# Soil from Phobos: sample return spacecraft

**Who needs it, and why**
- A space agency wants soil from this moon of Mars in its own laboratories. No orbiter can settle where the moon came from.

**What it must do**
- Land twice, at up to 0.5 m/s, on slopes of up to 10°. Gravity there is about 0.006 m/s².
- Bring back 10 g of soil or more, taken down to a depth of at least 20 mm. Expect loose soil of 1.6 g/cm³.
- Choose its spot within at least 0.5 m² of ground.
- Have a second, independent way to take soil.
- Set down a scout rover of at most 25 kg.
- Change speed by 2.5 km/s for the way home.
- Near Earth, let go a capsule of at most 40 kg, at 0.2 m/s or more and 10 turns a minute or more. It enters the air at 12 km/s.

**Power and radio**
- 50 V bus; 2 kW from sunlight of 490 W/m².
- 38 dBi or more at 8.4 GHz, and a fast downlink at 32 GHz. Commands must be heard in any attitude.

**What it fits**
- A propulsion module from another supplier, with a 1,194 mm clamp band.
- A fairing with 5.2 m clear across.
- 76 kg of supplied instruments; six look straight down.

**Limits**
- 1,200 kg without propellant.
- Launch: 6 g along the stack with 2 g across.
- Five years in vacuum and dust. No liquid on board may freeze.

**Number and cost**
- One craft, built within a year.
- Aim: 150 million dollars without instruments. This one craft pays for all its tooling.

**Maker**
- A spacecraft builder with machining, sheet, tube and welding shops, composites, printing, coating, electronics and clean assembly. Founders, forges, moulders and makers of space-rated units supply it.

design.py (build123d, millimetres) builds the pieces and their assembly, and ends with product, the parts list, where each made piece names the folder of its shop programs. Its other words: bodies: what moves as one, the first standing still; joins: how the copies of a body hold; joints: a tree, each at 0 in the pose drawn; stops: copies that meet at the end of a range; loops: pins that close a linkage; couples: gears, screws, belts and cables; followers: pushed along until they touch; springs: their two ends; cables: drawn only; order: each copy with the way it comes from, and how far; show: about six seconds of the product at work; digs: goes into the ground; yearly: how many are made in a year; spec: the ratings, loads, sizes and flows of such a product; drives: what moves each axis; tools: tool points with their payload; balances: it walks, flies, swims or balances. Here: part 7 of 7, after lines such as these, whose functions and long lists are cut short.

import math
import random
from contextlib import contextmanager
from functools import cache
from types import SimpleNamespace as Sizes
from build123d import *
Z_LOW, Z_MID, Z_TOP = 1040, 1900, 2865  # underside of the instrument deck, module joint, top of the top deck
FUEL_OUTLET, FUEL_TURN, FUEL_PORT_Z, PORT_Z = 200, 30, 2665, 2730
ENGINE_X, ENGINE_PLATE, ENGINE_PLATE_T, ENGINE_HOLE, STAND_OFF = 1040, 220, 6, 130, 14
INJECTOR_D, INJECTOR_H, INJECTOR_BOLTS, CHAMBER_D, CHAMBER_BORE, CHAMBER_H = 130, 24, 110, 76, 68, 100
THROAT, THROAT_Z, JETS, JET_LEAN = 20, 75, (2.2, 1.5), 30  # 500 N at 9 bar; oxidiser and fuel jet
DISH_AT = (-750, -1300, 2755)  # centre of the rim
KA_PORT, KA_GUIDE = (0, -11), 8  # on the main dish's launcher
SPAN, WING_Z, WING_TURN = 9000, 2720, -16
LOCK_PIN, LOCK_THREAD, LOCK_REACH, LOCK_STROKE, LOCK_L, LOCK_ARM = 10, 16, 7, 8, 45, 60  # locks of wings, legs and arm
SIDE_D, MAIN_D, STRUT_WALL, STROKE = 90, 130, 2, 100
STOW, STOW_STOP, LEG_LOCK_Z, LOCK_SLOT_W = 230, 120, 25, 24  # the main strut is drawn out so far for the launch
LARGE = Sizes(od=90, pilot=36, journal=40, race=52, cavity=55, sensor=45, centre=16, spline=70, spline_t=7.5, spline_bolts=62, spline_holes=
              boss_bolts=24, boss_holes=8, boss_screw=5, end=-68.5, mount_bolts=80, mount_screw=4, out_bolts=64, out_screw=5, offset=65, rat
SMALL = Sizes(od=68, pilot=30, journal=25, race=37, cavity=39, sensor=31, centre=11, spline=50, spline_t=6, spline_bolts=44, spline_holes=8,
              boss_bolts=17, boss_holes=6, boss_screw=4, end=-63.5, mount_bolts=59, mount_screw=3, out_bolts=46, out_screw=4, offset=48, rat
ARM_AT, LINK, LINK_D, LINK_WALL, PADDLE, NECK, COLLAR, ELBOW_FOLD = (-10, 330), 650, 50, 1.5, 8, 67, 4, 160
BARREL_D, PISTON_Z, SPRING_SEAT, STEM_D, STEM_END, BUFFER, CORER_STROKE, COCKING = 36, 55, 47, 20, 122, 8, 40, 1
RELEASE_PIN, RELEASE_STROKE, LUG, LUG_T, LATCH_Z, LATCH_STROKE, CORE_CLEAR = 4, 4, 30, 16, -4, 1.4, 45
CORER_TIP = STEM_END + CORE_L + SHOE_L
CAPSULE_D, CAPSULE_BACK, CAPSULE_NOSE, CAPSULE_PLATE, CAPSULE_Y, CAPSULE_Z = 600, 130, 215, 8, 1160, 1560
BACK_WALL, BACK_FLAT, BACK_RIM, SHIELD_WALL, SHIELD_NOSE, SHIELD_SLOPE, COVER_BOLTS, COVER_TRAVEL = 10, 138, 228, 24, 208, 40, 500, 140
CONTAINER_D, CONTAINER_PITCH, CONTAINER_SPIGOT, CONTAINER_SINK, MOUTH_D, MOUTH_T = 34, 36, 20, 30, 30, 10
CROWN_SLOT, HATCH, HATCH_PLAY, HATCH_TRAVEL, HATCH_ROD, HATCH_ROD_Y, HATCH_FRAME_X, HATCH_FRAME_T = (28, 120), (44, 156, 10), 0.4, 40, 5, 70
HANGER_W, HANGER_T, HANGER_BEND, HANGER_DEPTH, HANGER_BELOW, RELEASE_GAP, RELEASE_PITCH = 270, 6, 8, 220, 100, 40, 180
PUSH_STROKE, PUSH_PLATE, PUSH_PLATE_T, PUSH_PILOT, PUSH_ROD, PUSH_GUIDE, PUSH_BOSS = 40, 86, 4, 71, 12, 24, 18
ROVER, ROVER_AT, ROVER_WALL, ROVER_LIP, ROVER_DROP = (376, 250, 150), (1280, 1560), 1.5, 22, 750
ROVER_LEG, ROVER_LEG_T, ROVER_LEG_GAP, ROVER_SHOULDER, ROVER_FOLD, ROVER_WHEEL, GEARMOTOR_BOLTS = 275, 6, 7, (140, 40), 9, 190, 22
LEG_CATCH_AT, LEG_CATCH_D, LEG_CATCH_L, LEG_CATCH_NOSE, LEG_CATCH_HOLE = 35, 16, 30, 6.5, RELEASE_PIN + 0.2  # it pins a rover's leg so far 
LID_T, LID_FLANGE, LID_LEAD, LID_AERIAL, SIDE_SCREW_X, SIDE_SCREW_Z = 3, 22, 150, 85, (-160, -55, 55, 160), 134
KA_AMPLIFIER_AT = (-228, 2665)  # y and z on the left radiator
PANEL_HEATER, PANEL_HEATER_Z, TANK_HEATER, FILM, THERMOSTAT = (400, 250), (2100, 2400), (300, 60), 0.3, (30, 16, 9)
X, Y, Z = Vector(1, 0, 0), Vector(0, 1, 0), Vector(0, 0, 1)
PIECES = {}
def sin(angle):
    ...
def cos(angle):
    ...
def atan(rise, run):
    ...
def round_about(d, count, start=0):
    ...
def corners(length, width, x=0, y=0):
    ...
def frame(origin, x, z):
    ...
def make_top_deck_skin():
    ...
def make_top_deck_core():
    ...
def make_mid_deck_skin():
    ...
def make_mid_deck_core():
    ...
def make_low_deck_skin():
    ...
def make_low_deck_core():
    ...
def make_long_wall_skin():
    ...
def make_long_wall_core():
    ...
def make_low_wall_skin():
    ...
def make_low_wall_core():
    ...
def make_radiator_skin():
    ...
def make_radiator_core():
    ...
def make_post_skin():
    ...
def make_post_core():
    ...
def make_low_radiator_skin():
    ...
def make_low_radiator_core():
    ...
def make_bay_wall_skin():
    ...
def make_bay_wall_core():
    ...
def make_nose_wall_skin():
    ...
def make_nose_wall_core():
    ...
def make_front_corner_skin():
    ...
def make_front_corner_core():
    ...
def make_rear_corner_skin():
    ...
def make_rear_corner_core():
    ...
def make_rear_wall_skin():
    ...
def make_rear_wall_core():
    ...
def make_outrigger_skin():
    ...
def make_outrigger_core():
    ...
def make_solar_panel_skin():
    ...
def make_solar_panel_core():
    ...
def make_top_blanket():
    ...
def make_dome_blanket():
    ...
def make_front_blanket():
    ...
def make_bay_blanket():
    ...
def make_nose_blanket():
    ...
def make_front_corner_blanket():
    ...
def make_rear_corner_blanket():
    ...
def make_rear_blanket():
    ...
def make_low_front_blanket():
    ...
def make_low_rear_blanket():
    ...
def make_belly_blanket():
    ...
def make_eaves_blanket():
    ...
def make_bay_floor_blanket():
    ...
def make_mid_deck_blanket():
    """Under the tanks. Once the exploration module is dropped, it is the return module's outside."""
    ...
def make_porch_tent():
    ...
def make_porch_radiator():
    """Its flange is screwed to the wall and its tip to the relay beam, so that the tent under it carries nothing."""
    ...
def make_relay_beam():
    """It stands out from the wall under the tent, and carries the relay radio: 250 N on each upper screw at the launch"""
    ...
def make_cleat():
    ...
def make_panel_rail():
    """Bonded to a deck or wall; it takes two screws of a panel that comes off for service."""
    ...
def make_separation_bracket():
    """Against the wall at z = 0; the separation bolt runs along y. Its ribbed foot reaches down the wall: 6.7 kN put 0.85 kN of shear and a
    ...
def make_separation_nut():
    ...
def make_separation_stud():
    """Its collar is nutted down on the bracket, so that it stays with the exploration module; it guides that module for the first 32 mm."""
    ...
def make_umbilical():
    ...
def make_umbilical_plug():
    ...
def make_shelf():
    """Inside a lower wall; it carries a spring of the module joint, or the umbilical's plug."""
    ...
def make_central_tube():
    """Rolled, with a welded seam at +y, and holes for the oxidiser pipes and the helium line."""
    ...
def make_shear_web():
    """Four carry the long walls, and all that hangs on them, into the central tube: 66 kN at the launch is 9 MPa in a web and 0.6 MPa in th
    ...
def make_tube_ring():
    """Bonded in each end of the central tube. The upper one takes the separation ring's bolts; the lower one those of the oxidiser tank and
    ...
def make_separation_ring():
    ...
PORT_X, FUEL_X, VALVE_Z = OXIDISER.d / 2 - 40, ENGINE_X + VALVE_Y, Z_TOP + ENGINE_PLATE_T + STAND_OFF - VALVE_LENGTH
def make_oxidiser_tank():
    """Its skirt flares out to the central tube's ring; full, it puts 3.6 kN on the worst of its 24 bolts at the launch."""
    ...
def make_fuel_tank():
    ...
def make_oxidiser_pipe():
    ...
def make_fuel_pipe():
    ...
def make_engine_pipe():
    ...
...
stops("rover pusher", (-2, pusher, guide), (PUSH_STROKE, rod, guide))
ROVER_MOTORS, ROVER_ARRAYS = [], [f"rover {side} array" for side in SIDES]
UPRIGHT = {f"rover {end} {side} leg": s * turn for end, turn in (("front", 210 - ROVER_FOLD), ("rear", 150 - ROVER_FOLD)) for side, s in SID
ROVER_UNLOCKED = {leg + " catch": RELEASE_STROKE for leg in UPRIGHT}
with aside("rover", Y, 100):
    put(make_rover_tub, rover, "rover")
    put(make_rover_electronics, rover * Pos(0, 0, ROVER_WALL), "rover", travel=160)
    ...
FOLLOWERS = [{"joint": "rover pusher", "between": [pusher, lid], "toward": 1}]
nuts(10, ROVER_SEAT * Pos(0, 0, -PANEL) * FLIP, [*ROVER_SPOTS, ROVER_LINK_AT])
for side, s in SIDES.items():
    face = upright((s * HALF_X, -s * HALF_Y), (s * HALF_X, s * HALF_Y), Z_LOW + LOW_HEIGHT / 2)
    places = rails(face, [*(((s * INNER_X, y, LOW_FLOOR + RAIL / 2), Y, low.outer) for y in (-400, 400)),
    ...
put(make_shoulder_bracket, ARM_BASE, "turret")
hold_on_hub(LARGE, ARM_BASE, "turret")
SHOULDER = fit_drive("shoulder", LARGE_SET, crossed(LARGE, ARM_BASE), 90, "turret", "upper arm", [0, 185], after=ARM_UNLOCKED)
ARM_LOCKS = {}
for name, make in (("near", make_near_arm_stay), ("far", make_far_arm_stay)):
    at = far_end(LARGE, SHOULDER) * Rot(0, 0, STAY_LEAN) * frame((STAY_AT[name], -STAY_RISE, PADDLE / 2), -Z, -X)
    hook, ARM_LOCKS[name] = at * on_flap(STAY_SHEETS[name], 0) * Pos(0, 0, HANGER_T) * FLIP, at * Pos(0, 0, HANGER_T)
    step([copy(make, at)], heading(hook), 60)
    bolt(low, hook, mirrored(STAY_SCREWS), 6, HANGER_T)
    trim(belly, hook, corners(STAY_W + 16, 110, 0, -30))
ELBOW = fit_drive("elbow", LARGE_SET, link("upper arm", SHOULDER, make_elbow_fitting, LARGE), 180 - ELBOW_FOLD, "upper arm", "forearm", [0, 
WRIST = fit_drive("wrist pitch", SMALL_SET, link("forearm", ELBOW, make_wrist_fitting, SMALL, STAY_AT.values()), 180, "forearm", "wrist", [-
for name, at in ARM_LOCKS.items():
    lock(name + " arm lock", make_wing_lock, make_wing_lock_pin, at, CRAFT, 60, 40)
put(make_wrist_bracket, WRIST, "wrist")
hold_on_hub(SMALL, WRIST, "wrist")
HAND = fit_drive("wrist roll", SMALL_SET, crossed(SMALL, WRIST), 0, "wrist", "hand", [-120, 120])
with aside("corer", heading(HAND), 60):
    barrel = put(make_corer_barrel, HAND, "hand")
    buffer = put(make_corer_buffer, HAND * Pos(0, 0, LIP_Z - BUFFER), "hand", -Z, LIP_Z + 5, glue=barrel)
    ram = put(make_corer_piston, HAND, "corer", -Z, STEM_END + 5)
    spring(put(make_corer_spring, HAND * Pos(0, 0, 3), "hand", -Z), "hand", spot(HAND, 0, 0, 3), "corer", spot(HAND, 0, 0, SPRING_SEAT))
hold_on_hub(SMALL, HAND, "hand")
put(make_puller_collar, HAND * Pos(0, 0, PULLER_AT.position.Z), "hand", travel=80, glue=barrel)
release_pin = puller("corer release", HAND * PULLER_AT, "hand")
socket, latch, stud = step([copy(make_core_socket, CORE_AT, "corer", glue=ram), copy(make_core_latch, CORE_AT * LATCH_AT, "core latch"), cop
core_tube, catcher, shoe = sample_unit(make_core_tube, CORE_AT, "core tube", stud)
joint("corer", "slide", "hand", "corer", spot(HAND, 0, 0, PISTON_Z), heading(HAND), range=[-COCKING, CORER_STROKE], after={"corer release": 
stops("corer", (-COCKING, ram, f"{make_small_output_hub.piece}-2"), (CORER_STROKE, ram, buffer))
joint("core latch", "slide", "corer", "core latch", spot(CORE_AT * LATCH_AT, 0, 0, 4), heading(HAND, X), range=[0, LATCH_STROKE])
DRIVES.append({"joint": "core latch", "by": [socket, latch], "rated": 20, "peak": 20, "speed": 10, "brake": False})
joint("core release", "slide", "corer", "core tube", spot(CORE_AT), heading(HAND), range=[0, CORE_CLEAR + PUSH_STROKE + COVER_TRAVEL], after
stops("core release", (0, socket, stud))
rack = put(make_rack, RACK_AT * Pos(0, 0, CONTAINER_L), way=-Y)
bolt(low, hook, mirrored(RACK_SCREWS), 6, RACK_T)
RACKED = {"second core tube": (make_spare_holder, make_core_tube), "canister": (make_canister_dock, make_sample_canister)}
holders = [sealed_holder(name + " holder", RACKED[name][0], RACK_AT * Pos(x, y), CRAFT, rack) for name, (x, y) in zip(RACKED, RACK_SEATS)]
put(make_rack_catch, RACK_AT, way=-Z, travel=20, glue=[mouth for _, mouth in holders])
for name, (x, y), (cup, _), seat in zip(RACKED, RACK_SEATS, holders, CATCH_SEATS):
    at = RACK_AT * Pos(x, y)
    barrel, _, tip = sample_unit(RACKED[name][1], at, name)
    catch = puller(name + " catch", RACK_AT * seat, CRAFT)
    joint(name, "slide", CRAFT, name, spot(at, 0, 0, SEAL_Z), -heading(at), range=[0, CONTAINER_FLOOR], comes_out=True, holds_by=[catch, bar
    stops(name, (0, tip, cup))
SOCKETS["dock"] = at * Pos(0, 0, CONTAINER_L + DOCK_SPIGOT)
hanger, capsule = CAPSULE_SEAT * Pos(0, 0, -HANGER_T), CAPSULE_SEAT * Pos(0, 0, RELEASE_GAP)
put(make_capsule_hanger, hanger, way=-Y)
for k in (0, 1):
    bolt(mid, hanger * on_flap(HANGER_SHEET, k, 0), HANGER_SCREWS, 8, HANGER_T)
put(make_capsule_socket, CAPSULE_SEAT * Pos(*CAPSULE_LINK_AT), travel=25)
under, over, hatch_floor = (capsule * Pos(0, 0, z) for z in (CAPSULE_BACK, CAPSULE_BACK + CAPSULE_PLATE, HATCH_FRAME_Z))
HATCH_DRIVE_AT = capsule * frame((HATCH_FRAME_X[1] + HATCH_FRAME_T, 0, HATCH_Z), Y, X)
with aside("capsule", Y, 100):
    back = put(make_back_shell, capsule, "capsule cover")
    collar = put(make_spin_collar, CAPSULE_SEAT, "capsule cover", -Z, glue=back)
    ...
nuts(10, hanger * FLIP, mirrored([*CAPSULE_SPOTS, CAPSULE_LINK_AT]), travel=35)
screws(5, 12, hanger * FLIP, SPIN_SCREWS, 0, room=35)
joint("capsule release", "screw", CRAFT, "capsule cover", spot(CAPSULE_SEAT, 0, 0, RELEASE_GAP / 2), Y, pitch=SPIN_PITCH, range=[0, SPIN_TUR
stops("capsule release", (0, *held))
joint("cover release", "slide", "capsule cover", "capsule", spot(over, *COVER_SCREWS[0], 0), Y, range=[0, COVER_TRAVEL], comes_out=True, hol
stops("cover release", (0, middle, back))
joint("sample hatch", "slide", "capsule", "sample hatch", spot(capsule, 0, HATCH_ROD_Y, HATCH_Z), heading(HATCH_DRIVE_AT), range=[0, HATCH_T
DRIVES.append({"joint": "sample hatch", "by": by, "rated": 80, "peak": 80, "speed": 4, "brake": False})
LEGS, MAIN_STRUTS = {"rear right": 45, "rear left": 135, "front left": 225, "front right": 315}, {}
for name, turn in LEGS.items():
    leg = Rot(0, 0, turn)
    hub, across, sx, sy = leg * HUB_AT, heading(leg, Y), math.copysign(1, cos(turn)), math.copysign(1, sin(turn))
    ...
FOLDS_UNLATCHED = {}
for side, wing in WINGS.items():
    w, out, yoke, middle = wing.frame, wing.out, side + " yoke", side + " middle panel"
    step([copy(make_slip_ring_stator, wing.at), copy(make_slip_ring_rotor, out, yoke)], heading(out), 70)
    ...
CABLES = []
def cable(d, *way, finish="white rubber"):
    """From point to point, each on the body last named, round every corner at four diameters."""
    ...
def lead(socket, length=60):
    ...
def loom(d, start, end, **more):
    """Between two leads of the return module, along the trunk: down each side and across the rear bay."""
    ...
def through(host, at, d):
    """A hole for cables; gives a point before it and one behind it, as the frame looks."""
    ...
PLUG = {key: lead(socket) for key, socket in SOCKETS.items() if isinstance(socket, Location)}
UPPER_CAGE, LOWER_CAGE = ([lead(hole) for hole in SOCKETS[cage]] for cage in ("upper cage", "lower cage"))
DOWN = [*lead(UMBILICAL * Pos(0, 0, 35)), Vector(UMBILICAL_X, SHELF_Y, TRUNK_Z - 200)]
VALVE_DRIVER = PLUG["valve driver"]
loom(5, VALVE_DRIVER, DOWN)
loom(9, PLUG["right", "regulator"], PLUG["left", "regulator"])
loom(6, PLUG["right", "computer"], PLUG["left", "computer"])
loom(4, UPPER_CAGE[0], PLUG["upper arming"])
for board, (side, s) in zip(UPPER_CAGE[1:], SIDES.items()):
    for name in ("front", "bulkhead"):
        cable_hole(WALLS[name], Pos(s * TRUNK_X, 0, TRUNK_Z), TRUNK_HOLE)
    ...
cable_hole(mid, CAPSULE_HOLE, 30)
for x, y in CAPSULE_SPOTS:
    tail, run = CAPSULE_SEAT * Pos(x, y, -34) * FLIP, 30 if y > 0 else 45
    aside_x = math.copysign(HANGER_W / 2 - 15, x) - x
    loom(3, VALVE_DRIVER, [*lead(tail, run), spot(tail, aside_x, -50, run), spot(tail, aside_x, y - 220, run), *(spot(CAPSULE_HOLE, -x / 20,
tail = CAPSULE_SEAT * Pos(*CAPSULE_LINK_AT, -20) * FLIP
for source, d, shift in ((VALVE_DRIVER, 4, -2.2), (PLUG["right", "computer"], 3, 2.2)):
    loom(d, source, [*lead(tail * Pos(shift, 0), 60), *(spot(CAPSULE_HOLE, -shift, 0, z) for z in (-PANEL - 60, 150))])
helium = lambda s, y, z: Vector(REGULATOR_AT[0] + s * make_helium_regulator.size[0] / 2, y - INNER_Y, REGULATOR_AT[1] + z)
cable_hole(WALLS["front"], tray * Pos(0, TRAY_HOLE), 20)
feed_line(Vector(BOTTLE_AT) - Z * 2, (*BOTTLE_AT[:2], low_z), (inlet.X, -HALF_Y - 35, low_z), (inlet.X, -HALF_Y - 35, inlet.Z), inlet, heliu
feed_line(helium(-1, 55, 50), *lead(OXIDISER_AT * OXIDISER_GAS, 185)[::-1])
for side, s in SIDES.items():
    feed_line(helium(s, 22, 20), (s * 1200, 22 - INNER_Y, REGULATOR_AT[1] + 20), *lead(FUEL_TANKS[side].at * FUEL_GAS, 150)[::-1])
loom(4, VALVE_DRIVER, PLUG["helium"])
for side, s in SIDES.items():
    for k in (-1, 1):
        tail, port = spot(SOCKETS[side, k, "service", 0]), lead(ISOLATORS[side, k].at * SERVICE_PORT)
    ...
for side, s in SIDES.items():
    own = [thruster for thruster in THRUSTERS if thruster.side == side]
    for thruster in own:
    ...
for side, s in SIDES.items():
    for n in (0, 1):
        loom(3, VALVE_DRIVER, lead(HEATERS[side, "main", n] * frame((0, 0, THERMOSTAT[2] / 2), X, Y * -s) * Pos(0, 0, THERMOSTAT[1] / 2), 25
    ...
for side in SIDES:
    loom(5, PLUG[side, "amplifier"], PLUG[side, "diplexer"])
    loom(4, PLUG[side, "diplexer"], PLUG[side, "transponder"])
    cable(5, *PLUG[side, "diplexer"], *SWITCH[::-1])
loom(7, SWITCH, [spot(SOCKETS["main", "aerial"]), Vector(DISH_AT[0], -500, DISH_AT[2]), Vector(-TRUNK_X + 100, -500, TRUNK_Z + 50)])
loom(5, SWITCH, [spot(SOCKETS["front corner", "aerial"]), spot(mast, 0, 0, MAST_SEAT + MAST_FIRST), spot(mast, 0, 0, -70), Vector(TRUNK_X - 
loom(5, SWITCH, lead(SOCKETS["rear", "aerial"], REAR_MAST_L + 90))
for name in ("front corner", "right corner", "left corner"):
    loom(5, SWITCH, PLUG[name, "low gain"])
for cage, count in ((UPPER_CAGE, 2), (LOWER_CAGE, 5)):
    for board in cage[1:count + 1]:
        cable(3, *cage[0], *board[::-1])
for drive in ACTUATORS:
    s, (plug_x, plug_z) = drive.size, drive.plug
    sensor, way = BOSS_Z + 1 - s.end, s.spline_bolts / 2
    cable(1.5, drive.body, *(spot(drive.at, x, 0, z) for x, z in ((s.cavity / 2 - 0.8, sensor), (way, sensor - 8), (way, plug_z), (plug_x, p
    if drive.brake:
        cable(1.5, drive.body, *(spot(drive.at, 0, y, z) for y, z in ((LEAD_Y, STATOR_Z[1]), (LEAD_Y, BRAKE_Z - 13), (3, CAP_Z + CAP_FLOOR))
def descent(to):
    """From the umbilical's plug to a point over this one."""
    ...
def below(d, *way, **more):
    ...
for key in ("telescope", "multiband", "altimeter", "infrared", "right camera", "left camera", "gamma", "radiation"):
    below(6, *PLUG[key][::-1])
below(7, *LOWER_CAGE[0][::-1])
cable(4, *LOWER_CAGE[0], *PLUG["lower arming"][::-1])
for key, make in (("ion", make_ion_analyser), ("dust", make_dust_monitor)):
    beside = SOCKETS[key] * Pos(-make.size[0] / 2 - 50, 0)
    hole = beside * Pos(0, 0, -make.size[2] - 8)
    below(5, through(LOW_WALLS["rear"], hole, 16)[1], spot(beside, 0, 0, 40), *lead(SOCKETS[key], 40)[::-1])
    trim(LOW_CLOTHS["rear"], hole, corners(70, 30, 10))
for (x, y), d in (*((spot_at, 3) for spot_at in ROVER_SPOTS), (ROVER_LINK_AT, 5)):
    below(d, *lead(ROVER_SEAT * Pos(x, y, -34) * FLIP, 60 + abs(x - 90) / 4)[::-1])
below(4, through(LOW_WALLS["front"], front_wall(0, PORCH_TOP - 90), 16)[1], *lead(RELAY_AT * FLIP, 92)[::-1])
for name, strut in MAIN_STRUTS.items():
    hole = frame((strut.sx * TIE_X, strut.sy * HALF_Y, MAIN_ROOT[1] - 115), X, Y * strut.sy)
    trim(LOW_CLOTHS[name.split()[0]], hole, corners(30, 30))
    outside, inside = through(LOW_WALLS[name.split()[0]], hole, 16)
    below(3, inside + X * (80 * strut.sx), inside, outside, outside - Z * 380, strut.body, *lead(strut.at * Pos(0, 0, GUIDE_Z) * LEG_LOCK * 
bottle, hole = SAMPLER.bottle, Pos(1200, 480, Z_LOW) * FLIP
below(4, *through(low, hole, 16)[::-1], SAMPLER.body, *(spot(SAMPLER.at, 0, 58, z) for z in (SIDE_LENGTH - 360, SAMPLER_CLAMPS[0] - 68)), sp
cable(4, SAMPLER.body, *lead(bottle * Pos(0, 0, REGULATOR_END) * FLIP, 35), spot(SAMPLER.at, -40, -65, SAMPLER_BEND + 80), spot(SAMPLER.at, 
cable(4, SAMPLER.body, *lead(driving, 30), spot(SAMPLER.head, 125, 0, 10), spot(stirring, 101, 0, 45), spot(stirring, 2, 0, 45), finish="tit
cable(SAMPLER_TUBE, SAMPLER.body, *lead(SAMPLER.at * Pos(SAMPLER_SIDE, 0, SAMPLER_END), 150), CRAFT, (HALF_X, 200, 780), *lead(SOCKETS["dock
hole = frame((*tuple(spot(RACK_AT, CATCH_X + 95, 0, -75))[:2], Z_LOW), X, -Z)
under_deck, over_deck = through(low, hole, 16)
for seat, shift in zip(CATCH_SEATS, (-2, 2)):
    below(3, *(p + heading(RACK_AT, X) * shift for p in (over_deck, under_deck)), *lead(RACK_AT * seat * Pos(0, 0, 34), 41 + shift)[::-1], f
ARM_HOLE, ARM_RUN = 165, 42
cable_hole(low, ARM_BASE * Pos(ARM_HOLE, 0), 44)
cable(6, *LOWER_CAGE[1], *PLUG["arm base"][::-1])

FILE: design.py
for k, (name, d) in enumerate((("shoulder", 6), ("elbow", 6), ("wrist pitch", 6), ("wrist roll", 6), ("puller", 3))):
    shift = 6.5 * (k - 2)
    coil = lambda r, turn: spot(ARM_BASE, (r + shift) * cos(turn), (r + shift) * sin(turn), -22)
    down = spot(ARM_BASE, ARM_HOLE + shift, 0, -220)
    way = [*(LOWER_CAGE[k + 2] if name != "puller" else descent(down)), down, *(coil(ARM_HOLE - 7 * n, 30 * n) for n in range(6 if name == "shoulder" else 11))]
    if name == "shoulder":
        way += ["turret", coil(150, 180), spot(ARM_BASE, -175, 0, 10)]
    else:
        way += ["turret", coil(84, 335), spot(ARM_BASE, 88 + shift, 0, 15), spot(ARM_BASE, 92 + shift, 0, LARGE.offset), "upper arm", spot(SHOULDER, 120, shift, ARM_RUN - 8), spot(SHOULDER, LINK - 110, shift, ARM_RUN - 8)]
    if name == "elbow":
        way += [spot(SHOULDER, LINK - 60, 0, 135)]
    if k > 1:
        way += [spot(SHOULDER, LINK, 75 + shift, 30), spot(SHOULDER, LINK + 85 + shift, 10, -10), "forearm", spot(ELBOW, -75 - shift, 0, 25), spot(ELBOW, 0, shift, ARM_RUN + 10), spot(ELBOW, 120, shift - 6, ARM_RUN - 5), spot(ELBOW, LINK - 110, shift - 6, ARM_RUN - 5)]
    if name == "wrist pitch":
        way += [spot(ELBOW, LINK - 60, 0, 135)]
    if k > 2:
        way += [spot(ELBOW, LINK - 50, 65 + shift, 20), spot(ELBOW, LINK - 20, 75 + shift, -45), "wrist", spot(WRIST, -30, -65 - shift, SMALL.offset - 20)]
    if name == "wrist roll":
        way += [spot(WRIST, -150, -55, SMALL.offset)]
    way += PLUG[name][::-1] if name != "puller" else [spot(WRIST, 30, -60, SMALL.offset), "hand", spot(HAND, 50, -45, PISTON_Z - 10), *lead(HAND * PULLER_AT * Pos(0, 0, 34), 22)[::-1]]
    cable(d, *way, finish="copper")
cable(2, "hand", *(spot(HAND, *p) for p in ((50, -45, PISTON_Z - 10), (0, -55, PISTON_Z + 15), (0, -24, LIP_Z - 15))), "corer", *lead(HAND * CORE_LEAD * Pos(0, 0, -3), 12)[::-1], finish="copper")

# Each of the arm's launch locks, straight up through the deck
for at in ARM_LOCKS.values():
    tail = lead(at * Pos(0, 0, LOCK_L), 25)
    hole = frame((tail[1].X, tail[1].Y, Z_LOW), X, -Z)
    trim(belly, hole, corners(40, 56))
    below(3, *through(low, hole, 16)[::-1], *tail[::-1], finish="black rubber")

# The rover: a lead to each leg's catch and one to its motor and slip ring, a flat one from there through the shaft and along the leg to its wheel's motor, and those of its arrays, aerial, camera and umbilical
for drive in ROVER_MOTORS:
    unit_face = lambda z: spot(rover, drive.end * 95, (rover.inverse() * drive.motor).position.Y * 0.3, z)
    tail = lead(drive.catch * Pos(0, 0, LEG_CATCH_L), 12)
    cable(1.5, "rover", *tail, spot(rover, drive.end * 95, *tuple(spot(rover.inverse(), tail[1]))[1:]))
    cable(3, "rover", unit_face(ROVER_SHOULDER[1] + 45), unit_face(ROVER_SHOULDER[1] + 45) + heading(rover, X) * (7 * drive.end), spot(drive.motor, -drive.end * 38, 0, -60), spot(drive.motor, -drive.end * 16, 0, -60))
    cable(1, drive.leg, spot(drive.motor, 0, 0, -20), *(spot(drive.limb, x, 0, ROVER_LEG_T + z) for x, z in ((0, 3.5), (15, 3.5), (35, 0.8), (ROVER_LEG - 45, 0.8), (ROVER_LEG - 30, 3.5), (ROVER_LEG - 15, 3.5))), finish="copper")
for y in (-20, 20):
    cable(2.5, "rover", *(spot(rover, *p) for p in ((LID_LEAD - 25, 2.5 * y, ROVER[2] + 19), (LID_LEAD, 0.07 * y, ROVER[2] + 19), (LID_LEAD, 0.07 * y, 128), (60, y, 128), (60, y, ROVER_WALL + 110))))
cable(2, "rover", *(spot(rover, x, 0, z) for x, z in ((LID_AERIAL, ROVER[2] + LID_T - 17), (LID_AERIAL, 124), (0, 124), (0, ROVER_WALL + 110))))
cable(3, "rover", *(spot(rover, x, -30, z) for x, z in ((ROVER_SHOULDER[0], ROVER_WALL + 110), (ROVER_SHOULDER[0], 135), (40, 135), (40, ROVER_WALL + 110))))
cable(4, "rover", *lead(ROVER_LINK_SEAT * Pos(0, 0, RELEASE_GAP + 16), 45), spot(rover, -95, 0, ROVER[2] + LID_T - 61))

# Through its umbilical the craft warms, checks, sets and arms the capsule, and drives the hatch. Two of the contacts are a loop, which opens at the release and starts the timer
tail, hole = HATCH_FRAME_Z + 12, Vector(*round_about(2, 6)[1])
cable(3, "capsule", spot(capsule, *CAPSULE_LINK_AT, tail), spot(capsule, *CAPSULE_LINK_AT, 61), *(spot(capsule, hole * r + Z * z) for r, z in ((160, 59), (185, 85), (185, CAPSULE_BACK + 45), (120, CAPSULE_BACK + 45))))
cable(2, "capsule", spot(capsule, 2, CAPSULE_LINK_AT[1], tail), *(spot(capsule, *p) for p in ((2, CAPSULE_LINK_AT[1], 60), (110, 0, 55))), spot(HATCH_DRIVE_AT, 0, 15.5, 110 - HATCH_FRAME_X[1] - HATCH_FRAME_T))

# At 10 km the capsule's timer fires the three bolts of the cover, and then the parachute's ejector
cable(4, "capsule", *(spot(capsule, x, 0, CAPSULE_BACK + z) for x, z in ((120, 30), (200, 30), (200, -25), (170, -25))))
for x, y in COVER_SCREWS:
    cable(2, "capsule", *(spot(over, x * d / COVER_BOLTS, y * d / COVER_BOLTS, COVER_BOLT_L - 5) for d in (240, COVER_BOLTS - 16)))

# Ka band only sends: either transponder feeds and drives its amplifier, and a flexible waveguide runs from there, under the pipes, to the main dish
for side in SIDES:
    loom(6, PLUG[side, "transponder"], PLUG["Ka amplifier"])
cable(KA_GUIDE, *PLUG["Ka amplifier"], (DISH_AT[0], -400, KA_AMPLIFIER_AT[1]), (DISH_AT[0], -520, DISH_AT[2] + KA_PORT[1]), spot(SOCKETS["Ka port"]), finish="copper")

# The lower radiators' heaters, on two contacts of the umbilical each
loom(6, VALVE_DRIVER, DOWN)
for side in SIDES:
    for k in (-1, 1):
        below(3, *lead(HEATERS[side, "low", k] * Pos(PANEL_HEATER[0] / 2 - THERMOSTAT[0], 0, THERMOSTAT[2]), 30)[::-1])


# ---------------------------------------------------------------- at work

def reach(y, z, pitch):
    """The arm's angles that bring the wrist to (y, z) with the corer at that pitch."""
    dy, dz = y - SHOULDER.position.Y, z - SHOULDER.position.Z
    bend = 2 * math.degrees(math.acos(math.hypot(dy, dz) / (2 * LINK)))
    upper = atan(dz, dy) - bend / 2
    return {"shoulder": round(upper + 180, 3), "elbow": round(ELBOW_FOLD - bend, 3), "wrist pitch": round(pitch - upper - bend, 3)}


TOOL = (HAND.position - WRIST.position).dot(heading(HAND)) + CORER_TIP  # from the wrist's axis to the corer's mouth
both = lambda name, value: {f"{side} {name}": value for side in SIDES}
LIFT_Y, CORE_IN = 850, CONTAINER_SINK + CONTAINER_FLOOR - 0.5
deliver = lambda depth: reach(CAPSULE_Y - TOOL - CORER_STROKE + depth, CAPSULE_Z, 0)

locks = lambda value: {name: value for name in (*(f"{leg} lock" for leg in LEGS), *(name for wing in WINGS.values() for name in wing.locks))}
absorbers = lambda value: {f"{name} absorber": value for name in LEGS}
turned_wings = lambda angle: {f"{side} wing": s * (angle - WING_TURN) for side, s in SIDES.items()}

SHOW = [
    {"move": FOLDS_UNLATCHED, "seconds": 0.1},
    {"move": {**both("front fold", 180), **both("back fold", 180), **locks(LOCK_STROKE)}, "seconds": 0.6},
    {"move": {**both("root hinge", 90), **turned_wings(90), **absorbers(-STOW)}, "seconds": 0.6},
    {"move": {**both("root hinge", 0), **turned_wings(WING_TURN), **absorbers(0)}, "seconds": 0.6},
    {"move": {**both("front fold", 0), **both("back fold", 0), **locks(0), **ARM_UNLOCKED}, "seconds": 0.6},
    {"move": dict.fromkeys(FOLDS_UNLATCHED, 0), "seconds": 0.1},
    {"move": {**turned_wings(-90), **absorbers(STROKE / 4)}, "seconds": 0.7},
    {"move": {**absorbers(0), "rover release": ROVER_DROP, **ROVER_UNLOCKED, **reach(630, 400, -90)}, "seconds": 0.7},
    {"move": {**UPRIGHT, "arm base": 30, **reach(630, TOOL + 2, -90)}, "seconds": 0.5},
    {"move": {"corer release": RELEASE_STROKE}, "seconds": 0.1},
    {"move": {"corer": CORER_STROKE}, "seconds": 0.2},
    {"move": {**{drive.wheel: 180 for drive in ROVER_MOTORS}, **dict.fromkeys(ROVER_ARRAYS, 180), "wrist roll": 90, **reach(630, 400, -90)}, "seconds": 0.4},
    {"move": {"arm base": 0, "wrist roll": 0, **reach(LIFT_Y, 700, -30)}, "seconds": 0.4},
    {"move": {**reach(LIFT_Y, 1150, 0), "sample hatch": HATCH_TRAVEL}, "seconds": 0.3},
    *({"move": reach(LIFT_Y, z, 0), "seconds": 0.1} for z in (1300, 1430, CAPSULE_Z)),
    *({"move": deliver(depth), "seconds": 0.1} for depth in (CONTAINER_SINK - 3, 46, 65, CORE_IN)),
    {"move": {"core latch": LATCH_STROKE}, "seconds": 0.1},
    *({"move": {**deliver(CORE_IN - back), "core release": back}, "seconds": 0.1} for back in (15, CORE_CLEAR)),
    {"move": {"sample hatch": 0}, "seconds": 0.2},
    {"move": {"capsule release": SPIN_TURN, "core release": CORE_CLEAR + PUSH_STROKE}, "seconds": 0.2},
    {"move": {"cover release": COVER_TRAVEL, "core release": CORE_CLEAR + PUSH_STROKE + COVER_TRAVEL}, "seconds": 0.4},
]

# Oxidiser and fuel, from each tank's outlet through its isolation valve to the right engine's throat
THROAT_AT = Vector(ENGINE_X, 0, Z_TOP + ENGINE_PLATE_T + STAND_OFF + INJECTOR_H + THROAT_Z)
OUTLETS = Vector(PORT_X, 0, PORT_Z), spot(FUEL_TANKS["right"].at, 0, FUEL_OUTLET, FUEL_PORT_Z - MID_FLOOR)
FLOWS = [{"of": name, "bar": 17, "in": stood(outlet), "out": stood(THROAT_AT), "bore": jet} for name, outlet, jet in zip(("nitrogen tetroxide", "monomethylhydrazine"), OUTLETS, JETS)]

# A pad passes on 3.2 kN when its absorber crushes, and the tanks' relief valves open at 22 bar
LOADS = [{"on": f"{make_footpad.piece}-1", "newtons": 3200, "way": [0, 0, 1]}, *({"in": f"{make.piece}-1", "bar": 22} for make in (make_oxidiser_pipe, make_fuel_pipe, make_engine_pipe))]

# The film heaters run some 20 K above what they are bonded to
HOT = {f"{make.piece}-{k + 1}": 30 for make in (make_panel_heater, make_oxidiser_heater, make_fuel_heater) for k in range(len(PLACES[make.piece]))}


def copies(make):
    shape = make()
    return [at * shape for at in PLACES[make.piece]]


if __name__ == "__main__":
    assembly = Compound(children=[
        *copies(make_top_deck_skin),  # Top deck skin
        *copies(make_top_deck_core),  # Top deck core
        *copies(make_mid_deck_skin),  # Mid deck skin
        *copies(make_mid_deck_core),  # Mid deck core
        *copies(make_low_deck_skin),  # Low deck skin
        *copies(make_low_deck_core),  # Low deck core
        *copies(make_long_wall_skin),  # Long wall skin
        *copies(make_long_wall_core),  # Long wall core
        *copies(make_low_wall_skin),  # Low wall skin
        *copies(make_low_wall_core),  # Low wall core
        *copies(make_radiator_skin),  # Radiator skin
        *copies(make_radiator_core),  # Radiator core
        *copies(make_post_skin),  # Post skin
        *copies(make_post_core),  # Post core
        *copies(make_low_radiator_skin),  # Low radiator skin
        *copies(make_low_radiator_core),  # Low radiator core
        *copies(make_bay_wall_skin),  # Bay wall skin
        *copies(make_bay_wall_core),  # Bay wall core
        *copies(make_nose_wall_skin),  # Nose wall skin
        *copies(make_nose_wall_core),  # Nose wall core
        *copies(make_front_corner_skin),  # Front corner skin
        *copies(make_front_corner_core),  # Front corner core
        *copies(make_rear_corner_skin),  # Rear corner skin
        *copies(make_rear_corner_core),  # Rear corner core
        *copies(make_rear_wall_skin),  # Rear wall skin
        *copies(make_rear_wall_core),  # Rear wall core
        *copies(make_outrigger_skin),  # Outrigger skin
        *copies(make_outrigger_core),  # Outrigger core
        *copies(make_solar_panel_skin),  # Solar panel skin
        *copies(make_solar_panel_core),  # Solar panel core
        *copies(make_top_blanket),  # Top blanket
        *copies(make_dome_blanket),  # Dome blanket
        *copies(make_front_blanket),  # Front blanket
        *copies(make_bay_blanket),  # Bay blanket
        *copies(make_nose_blanket),  # Nose blanket
        *copies(make_front_corner_blanket),  # Front corner blanket
        *copies(make_rear_corner_blanket),  # Rear corner blanket
        *copies(make_rear_blanket),  # Rear blanket
        *copies(make_low_front_blanket),  # Low front blanket
        *copies(make_low_rear_blanket),  # Low rear blanket
        *copies(make_belly_blanket),  # Belly blanket
        *copies(make_eaves_blanket),  # Eaves blanket
        *copies(make_bay_floor_blanket),  # Bay floor blanket
        *copies(make_mid_deck_blanket),  # Mid deck blanket
        *copies(make_porch_tent),  # Porch tent
        *copies(make_porch_radiator),  # Porch radiator
        *copies(make_relay_beam),  # Relay beam
        *copies(make_cleat),  # Cleat
        *copies(make_panel_rail),  # Panel rail
        *copies(make_separation_bracket),  # Separation bracket
        *copies(make_separation_nut),  # Separation nut
        *copies(make_separation_stud),  # Separation stud
        *copies(make_umbilical),  # Umbilical
        *copies(make_umbilical_plug),  # Umbilical plug
        *copies(make_shelf),  # Shelf
        *copies(make_central_tube),  # Central tube
        *copies(make_shear_web),  # Shear web
        *copies(make_tube_ring),  # Tube ring
        *copies(make_separation_ring),  # Separation ring
        *copies(make_oxidiser_tank),  # Oxidiser tank
        *copies(make_fuel_tank),  # Fuel tank
        *copies(make_oxidiser_pipe),  # Oxidiser pipe
        *copies(make_fuel_pipe),  # Fuel pipe
        *copies(make_engine_pipe),  # Engine pipe
        *copies(make_isolation_valve),  # Isolation valve
        *copies(make_oxidiser_fill_valve),  # Oxidiser fill valve
        *copies(make_oxidiser_vent_valve),  # Oxidiser vent valve
        *copies(make_fuel_fill_valve),  # Fuel fill valve
        *copies(make_fuel_vent_valve),  # Fuel vent valve
        *copies(make_helium_fill_valve),  # Helium fill valve
        *copies(make_arming_plug),  # Arming plug
        *copies(make_engine_plate),  # Engine plate
        *copies(make_stand_off),  # Stand off
        *copies(make_injector),  # Injector
        *copies(make_chamber),  # Chamber
        *copies(make_nozzle),  # Nozzle
        *copies(make_engine_valve),  # Engine valve
        *copies(make_thruster_block),  # Thruster block
        *copies(make_thruster),  # Thruster
        *copies(make_main_dish),  # Main dish
        *copies(make_dish_flange),  # Dish flange
        *copies(make_pedestal),  # Pedestal
        *copies(make_feed_horn),  # Feed horn
        *copies(make_launcher),  # Launcher
        *copies(make_dual_band_launcher),  # Dual band launcher
        *copies(make_tripod_socket),  # Tripod socket
        *copies(make_tripod_strut),  # Tripod strut
        *copies(make_tripod_head),  # Tripod head
        *copies(make_subreflector),  # Subreflector
        *copies(make_subreflector_post),  # Subreflector post
        *copies(make_small_dish),  # Small dish
        *copies(make_small_feed),  # Small feed
        *copies(make_splash_plate),  # Splash plate
        *copies(make_relay_aerial),  # Relay aerial
        *copies(make_low_gain_aerial),  # Low gain aerial
        *copies(make_mast_foot),  # Mast foot
        *copies(make_front_mast),  # Front mast
        *copies(make_rear_mast),  # Rear mast
        *copies(make_bottle_tray),  # Bottle tray
        *copies(make_bottle_saddle),  # Bottle saddle
        *copies(make_bottle_strap),  # Bottle strap
        *copies(make_bottle_liner),  # Bottle liner
        *copies(make_helium_bottle),  # Helium bottle
        *copies(make_bottle_blanket),  # Bottle blanket
        *copies(make_tracker_pyramid),  # Tracker pyramid
        *copies(make_star_tracker),  # Star tracker
        *copies(make_deck_sensor),  # Deck sensor
        *copies(make_cell_sheet),  # Cell sheet
        *copies(make_hold_down_bush),  # Hold down bush
        *copies(make_hold_down),  # Hold down
        *copies(make_hinge_leaf),  # Hinge leaf
        *copies(make_hinge_pin),  # Hinge pin
        *copies(make_floating_leaf),  # Floating leaf
        *copies(make_floating_pin),  # Floating pin
        *copies(make_panel_spring),  # Panel spring
        *copies(make_root_spring),  # Root spring
        *copies(make_damper_case),  # Damper case
        *copies(make_damper_rotor),  # Damper rotor
        *copies(make_fold_damper_case),  # Fold damper case
        *copies(make_fold_damper_rotor),  # Fold damper rotor
        *copies(make_fold_latch),  # Fold latch
        *copies(make_fold_latch_pin),  # Fold latch pin
        *copies(make_yoke),  # Yoke
        *copies(make_yoke_root),  # Yoke root
        *copies(make_yoke_end),  # Yoke end
        *copies(make_yoke_cheek),  # Yoke cheek
        *copies(make_root_bar),  # Root bar
        *copies(make_wing_lock),  # Wing lock
        *copies(make_wing_lock_pin),  # Wing lock pin
        *copies(make_rod_end),  # Rod end
        *copies(make_rod_end_ball),  # Rod end ball
        *copies(make_pivot_bolt),  # Pivot bolt
        *copies(make_strut_plug),  # Strut plug
        *copies(make_absorber_cone),  # Absorber cone
        *copies(make_side_strut),  # Side strut
        *copies(make_main_strut),  # Main strut
        *copies(make_piston_tube),  # Piston tube
        *copies(make_leg_spring),  # Leg spring
        *copies(make_leg_lock),  # Leg lock
        *copies(make_leg_lock_pin),  # Leg lock pin
        *copies(make_leg_key),  # Leg key
        *copies(make_guide_bush),  # Guide bush
        *copies(make_piston),  # Piston
        *copies(make_crush_cartridge),  # Crush cartridge

        *copies(make_bulkhead),  # Bulkhead
        *copies(make_side_clevis),  # Side clevis
        *copies(make_main_clevis),  # Main clevis
        *copies(make_leg_doubler),  # Leg doubler
        *copies(make_leg_tie),  # Leg tie
        *copies(make_foot_hub),  # Foot hub
        *copies(make_ball_stud),  # Ball stud
        *copies(make_ball_socket),  # Ball socket
        *copies(make_footpad),  # Footpad
        *copies(make_pad_boss),  # Pad boss
        *copies(make_sampler_head),  # Sampler head
        *copies(make_sampler_skirt),  # Sampler skirt
        *copies(make_gas_jet),  # Gas jet
        *copies(make_transfer_tube),  # Transfer tube
        *copies(make_sampler_clamp),  # Sampler clamp
        *copies(make_nitrogen_bottle),  # Nitrogen bottle
        *copies(make_nitrogen_regulator),  # Nitrogen regulator
        *copies(make_large_gear_housing),  # Large gear housing
        *copies(make_large_output_hub),  # Large output hub
        *copies(make_large_preload_ring),  # Large preload ring
        *copies(make_large_motor_housing),  # Large motor housing
        *copies(make_large_inner_race),  # Large inner race
        *copies(make_large_outer_race),  # Large outer race
        *copies(make_large_circular_spline),  # Large circular spline
        *copies(make_large_flexspline),  # Large flexspline
        *copies(make_large_wave_generator),  # Large wave generator
        *copies(make_large_resolver_stator),  # Large resolver stator
        *copies(make_large_resolver_rotor),  # Large resolver rotor
        *copies(make_small_gear_housing),  # Small gear housing
        *copies(make_small_output_hub),  # Small output hub
        *copies(make_small_preload_ring),  # Small preload ring
        *copies(make_small_motor_housing),  # Small motor housing
        *copies(make_small_inner_race),  # Small inner race
        *copies(make_small_outer_race),  # Small outer race
        *copies(make_small_circular_spline),  # Small circular spline
        *copies(make_small_flexspline),  # Small flexspline
        *copies(make_small_wave_generator),  # Small wave generator
        *copies(make_small_resolver_stator),  # Small resolver stator
        *copies(make_small_resolver_rotor),  # Small resolver rotor
        *copies(make_gearhead_case),  # Gearhead case
        *copies(make_gearhead_carrier),  # Gearhead carrier
        *copies(make_gearhead_sun),  # Gearhead sun
        *copies(make_motor_stator),  # Motor stator
        *copies(make_motor_rotor),  # Motor rotor
        *copies(make_rotor_shaft),  # Rotor shaft
        *copies(make_motor_bearing_inner),  # Motor bearing inner
        *copies(make_motor_bearing_outer),  # Motor bearing outer
        *copies(make_end_shield),  # End shield
        *copies(make_brake_body),  # Brake body
        *copies(make_brake_disc),  # Brake disc
        *copies(make_motor_cap),  # Motor cap
        *copies(make_joint_socket),  # Joint socket
        *copies(make_stepper_plate),  # Stepper plate
        *copies(make_stepper),  # Stepper
        *copies(make_stepper_rotor),  # Stepper rotor
        *copies(make_potentiometer_track),  # Potentiometer track
        *copies(make_potentiometer_wiper),  # Potentiometer wiper
        *copies(make_slip_ring_stator),  # Slip ring stator
        *copies(make_slip_ring_rotor),  # Slip ring rotor
        *copies(make_wing_inner_race),  # Wing inner race
        *copies(make_wing_outer_race),  # Wing outer race
        *copies(make_wing_housing),  # Wing housing
        *copies(make_wing_hub),  # Wing hub
        *copies(make_base_ring),  # Base ring
        *copies(make_hub_fitting),  # Hub fitting
        *copies(make_elbow_fitting),  # Elbow fitting
        *copies(make_wrist_fitting),  # Wrist fitting
        *copies(make_arm_tube),  # Arm tube
        *copies(make_forearm_eye),  # Forearm eye
        *copies(make_near_arm_stay),  # Near arm stay
        *copies(make_far_arm_stay),  # Far arm stay
        *copies(make_shoulder_bracket),  # Shoulder bracket
        *copies(make_wrist_bracket),  # Wrist bracket
        *copies(make_corer_barrel),  # Corer barrel
        *copies(make_puller_collar),  # Puller collar
        *copies(make_corer_piston),  # Corer piston
        *copies(make_corer_buffer),  # Corer buffer
        *copies(make_corer_spring),  # Corer spring
        *copies(make_pin_puller),  # Pin puller
        *copies(make_release_pin),  # Release pin
        *copies(make_core_socket),  # Core socket
        *copies(make_core_latch),  # Core latch
        *copies(make_core_stud),  # Core stud
        *copies(make_spare_stud),  # Spare stud
        *copies(make_core_tube),  # Core tube
        *copies(make_sample_canister),  # Sample canister
        *copies(make_canister_screen),  # Canister screen
        *copies(make_core_catcher),  # Core catcher
        *copies(make_cutting_shoe),  # Cutting shoe
        *copies(make_rack),  # Rack
        *copies(make_rack_catch),  # Rack catch
        *copies(make_release_socket),  # Release socket
        *copies(make_release_stud),  # Release stud
        *copies(make_release_cup),  # Release cup
        *copies(make_release_cone),  # Release cone
        *copies(make_capsule_socket),  # Capsule socket
        *copies(make_capsule_plug),  # Capsule plug
        *copies(make_rover_socket),  # Rover socket
        *copies(make_rover_plug),  # Rover plug
        *copies(make_push_spring),  # Push spring
        *copies(make_spring_seat),  # Spring seat
        *copies(make_pusher_guide),  # Pusher guide
        *copies(make_pusher_rod),  # Pusher rod
        *copies(make_pusher_plate),  # Pusher plate
        *copies(make_capsule_hanger),  # Capsule hanger
        *copies(make_spin_spring),  # Spin spring
        *copies(make_spin_sleeve),  # Spin sleeve
        *copies(make_spin_collar),  # Spin collar
        *copies(make_back_shell),  # Back shell
        *copies(make_heat_shield),  # Heat shield
        *copies(make_shield_liner),  # Shield liner
        *copies(make_shield_pin),  # Shield pin
        *copies(make_capsule_plate),  # Capsule plate
        *copies(make_hatch_frame),  # Hatch frame
        *copies(make_hatch_spacer),  # Hatch spacer
        *copies(make_hatch_rod),  # Hatch rod
        *copies(make_sample_hatch),  # Sample hatch
        *copies(make_hatch_drive),  # Hatch drive
        *copies(make_hatch_drive_rod),  # Hatch drive rod
        *copies(make_cover_bolt),  # Cover bolt
        *copies(make_cover_stud),  # Cover stud
        *copies(make_sample_container),  # Sample container
        *copies(make_spare_holder),  # Spare holder
        *copies(make_canister_dock),  # Canister dock
        *copies(make_container_mouth),  # Container mouth
        *copies(make_container_seal),  # Container seal
        *copies(make_parachute),  # Parachute
        *copies(make_beacon),  # Beacon
        *copies(make_rover_tub),  # Rover tub
        *copies(make_rover_lid),  # Rover lid
        *copies(make_rover_aerial),  # Rover aerial
        *copies(make_rover_cells),  # Rover cells
        *copies(make_rover_leaves),  # Rover leaves
        *copies(make_rover_electronics),  # Rover electronics
        *copies(make_rover_camera),  # Rover camera
        *copies(make_leg_motor),  # Leg motor
        *copies(make_leg_motor_shaft),  # Leg motor shaft
        *copies(make_leg_catch),  # Leg catch
        *copies(make_leg_catch_pin),  # Leg catch pin
        *copies(make_rover_leg),  # Rover leg
        *copies(make_wheel_motor),  # Wheel motor

        *copies(make_wheel_motor_shaft),  # Wheel motor shaft
        *copies(make_rover_wheel),  # Rover wheel
        *copies(make_battery),  # Battery
        *copies(make_power_regulator),  # Power regulator
        *copies(make_computer),  # Computer
        *copies(make_transponder),  # Transponder
        *copies(make_amplifier),  # Amplifier
        *copies(make_ka_amplifier),  # Ka amplifier
        *copies(make_diplexer),  # Diplexer
        *copies(make_aerial_switch),  # Aerial switch
        *copies(make_data_recorder),  # Data recorder
        *copies(make_gyro_unit),  # Gyro unit
        *copies(make_valve_driver),  # Valve driver
        *copies(make_helium_regulator),  # Helium regulator
        *copies(make_telescope),  # Telescope
        *copies(make_multiband_camera),  # Multiband camera
        *copies(make_infrared_spectrometer),  # Infrared spectrometer
        *copies(make_laser_altimeter),  # Laser altimeter
        *copies(make_landing_camera),  # Landing camera
        *copies(make_gamma_spectrometer),  # Gamma spectrometer
        *copies(make_ion_analyser),  # Ion analyser
        *copies(make_dust_monitor),  # Dust monitor
        *copies(make_radiation_monitor),  # Radiation monitor
        *copies(make_panel_heater),  # Panel heater
        *copies(make_oxidiser_heater),  # Oxidiser heater
        *copies(make_fuel_heater),  # Fuel heater
        *copies(make_line_thermostat),  # Line thermostat
        *copies(make_reaction_wheel),  # Reaction wheel
        *copies(make_wheel_stand),  # Wheel stand
        *copies(make_cage_floor),  # Cage floor
        *copies(make_cage_wall),  # Cage wall
        *copies(make_cage_hood),  # Cage hood
        *copies(make_drive_board),  # Drive board
        *copies(make_power_board),  # Power board
        *copies(make_set_screw),  # Set screw
        *copies(make_wave_screw),  # Wave screw
        *copies(make_guide_screw),  # Guide screw
        *copies(make_stop_screw),  # Stop screw
        *copies(make_jam_nut),  # Jam nut
        *copies(make_catch_nut),  # Catch nut
        *copies(make_cross_pin),  # Cross pin
        *copies(make_strut_stud),  # Strut stud
        *copies(make_spin_pin),  # Spin pin
        *copies(make_spring_anchor),  # Spring anchor
        *copies(grommet(8, 3)),  # Grommet 8x3
        *copies(grommet(16, 20)),  # Grommet 16x20
        *copies(grommet(20, 20)),  # Grommet 20x20
        *copies(grommet(22, 2)),  # Grommet 22x2
        *copies(grommet(25, 2.5)),  # Grommet 25x2.5
        *copies(grommet(30, 20)),  # Grommet 30x20
        *copies(grommet(36, 20)),  # Grommet 36x20
        *copies(grommet(44, 20)),  # Grommet 44x20
        *copies(grommet(110, 20)),  # Grommet 110x20
        *copies(screw(2, 35)),  # Screw M2x35
        *copies(screw(3, 8)),  # Screw M3x8
        *copies(screw(3, 10)),  # Screw M3x10
        *copies(screw(3, 12)),  # Screw M3x12
        *copies(screw(3, 16)),  # Screw M3x16
        *copies(screw(3, 20)),  # Screw M3x20
        *copies(screw(3, 35)),  # Screw M3x35
        *copies(screw(4, 8)),  # Screw M4x8
        *copies(screw(4, 10)),  # Screw M4x10
        *copies(screw(4, 16)),  # Screw M4x16
        *copies(screw(4, 25)),  # Screw M4x25
        *copies(screw(4, 35)),  # Screw M4x35
        *copies(screw(5, 12)),  # Screw M5x12
        *copies(screw(5, 16)),  # Screw M5x16
        *copies(screw(5, 25)),  # Screw M5x25
        *copies(screw(5, 30)),  # Screw M5x30
        *copies(screw(5, 100)),  # Screw M5x100
        *copies(screw(6, 12)),  # Screw M6x12
        *copies(screw(6, 16)),  # Screw M6x16
        *copies(screw(6, 20)),  # Screw M6x20
        *copies(screw(6, 30)),  # Screw M6x30
        *copies(screw(8, 18)),  # Screw M8x18
        *copies(screw(8, 20)),  # Screw M8x20
        *copies(screw(8, 25)),  # Screw M8x25
        *copies(screw(8, 30)),  # Screw M8x30
        *copies(screw(8, 40)),  # Screw M8x40
        *copies(nut(4)),  # Nut M4
        *copies(nut(6)),  # Nut M6
        *copies(nut(10)),  # Nut M10
        *copies(nut(12)),  # Nut M12
        *copies(clinch(4)),  # Clinch M4
        *copies(clinch(5)),  # Clinch M5
        *copies(washer(5)),  # Washer M5
        *copies(washer(12)),  # Washer M12
    ])

product = {
    "name": "Phobos sample return spacecraft",
    "yearly": 1,
    "pieces": {name: PIECES[name] for name in PLACES},
    "bodies": BODIES,
    "joins": JOINS,
    "joints": JOINTS,
    "stops": STOPS,
    "loops": LOOPS,
    "couples": COUPLES,
    "followers": FOLLOWERS,
    "springs": SPRINGS,
    "drives": DRIVES,
    "tools": [{"on": shoe, "at": stood(spot(HAND, 0, 0, CORER_TIP)), "payload_kg": 0.05}],
    "cables": CABLES,
    "order": ORDER,
    "show": SHOW,
    "digs": [core_tube, catcher, shoe],
    "balances": True,
    "spec": {"grams": 1050000, "size": [None, SPAN, None], "volts": 50, "hot": HOT, "flows": FLOWS, "loads": LOADS},
}
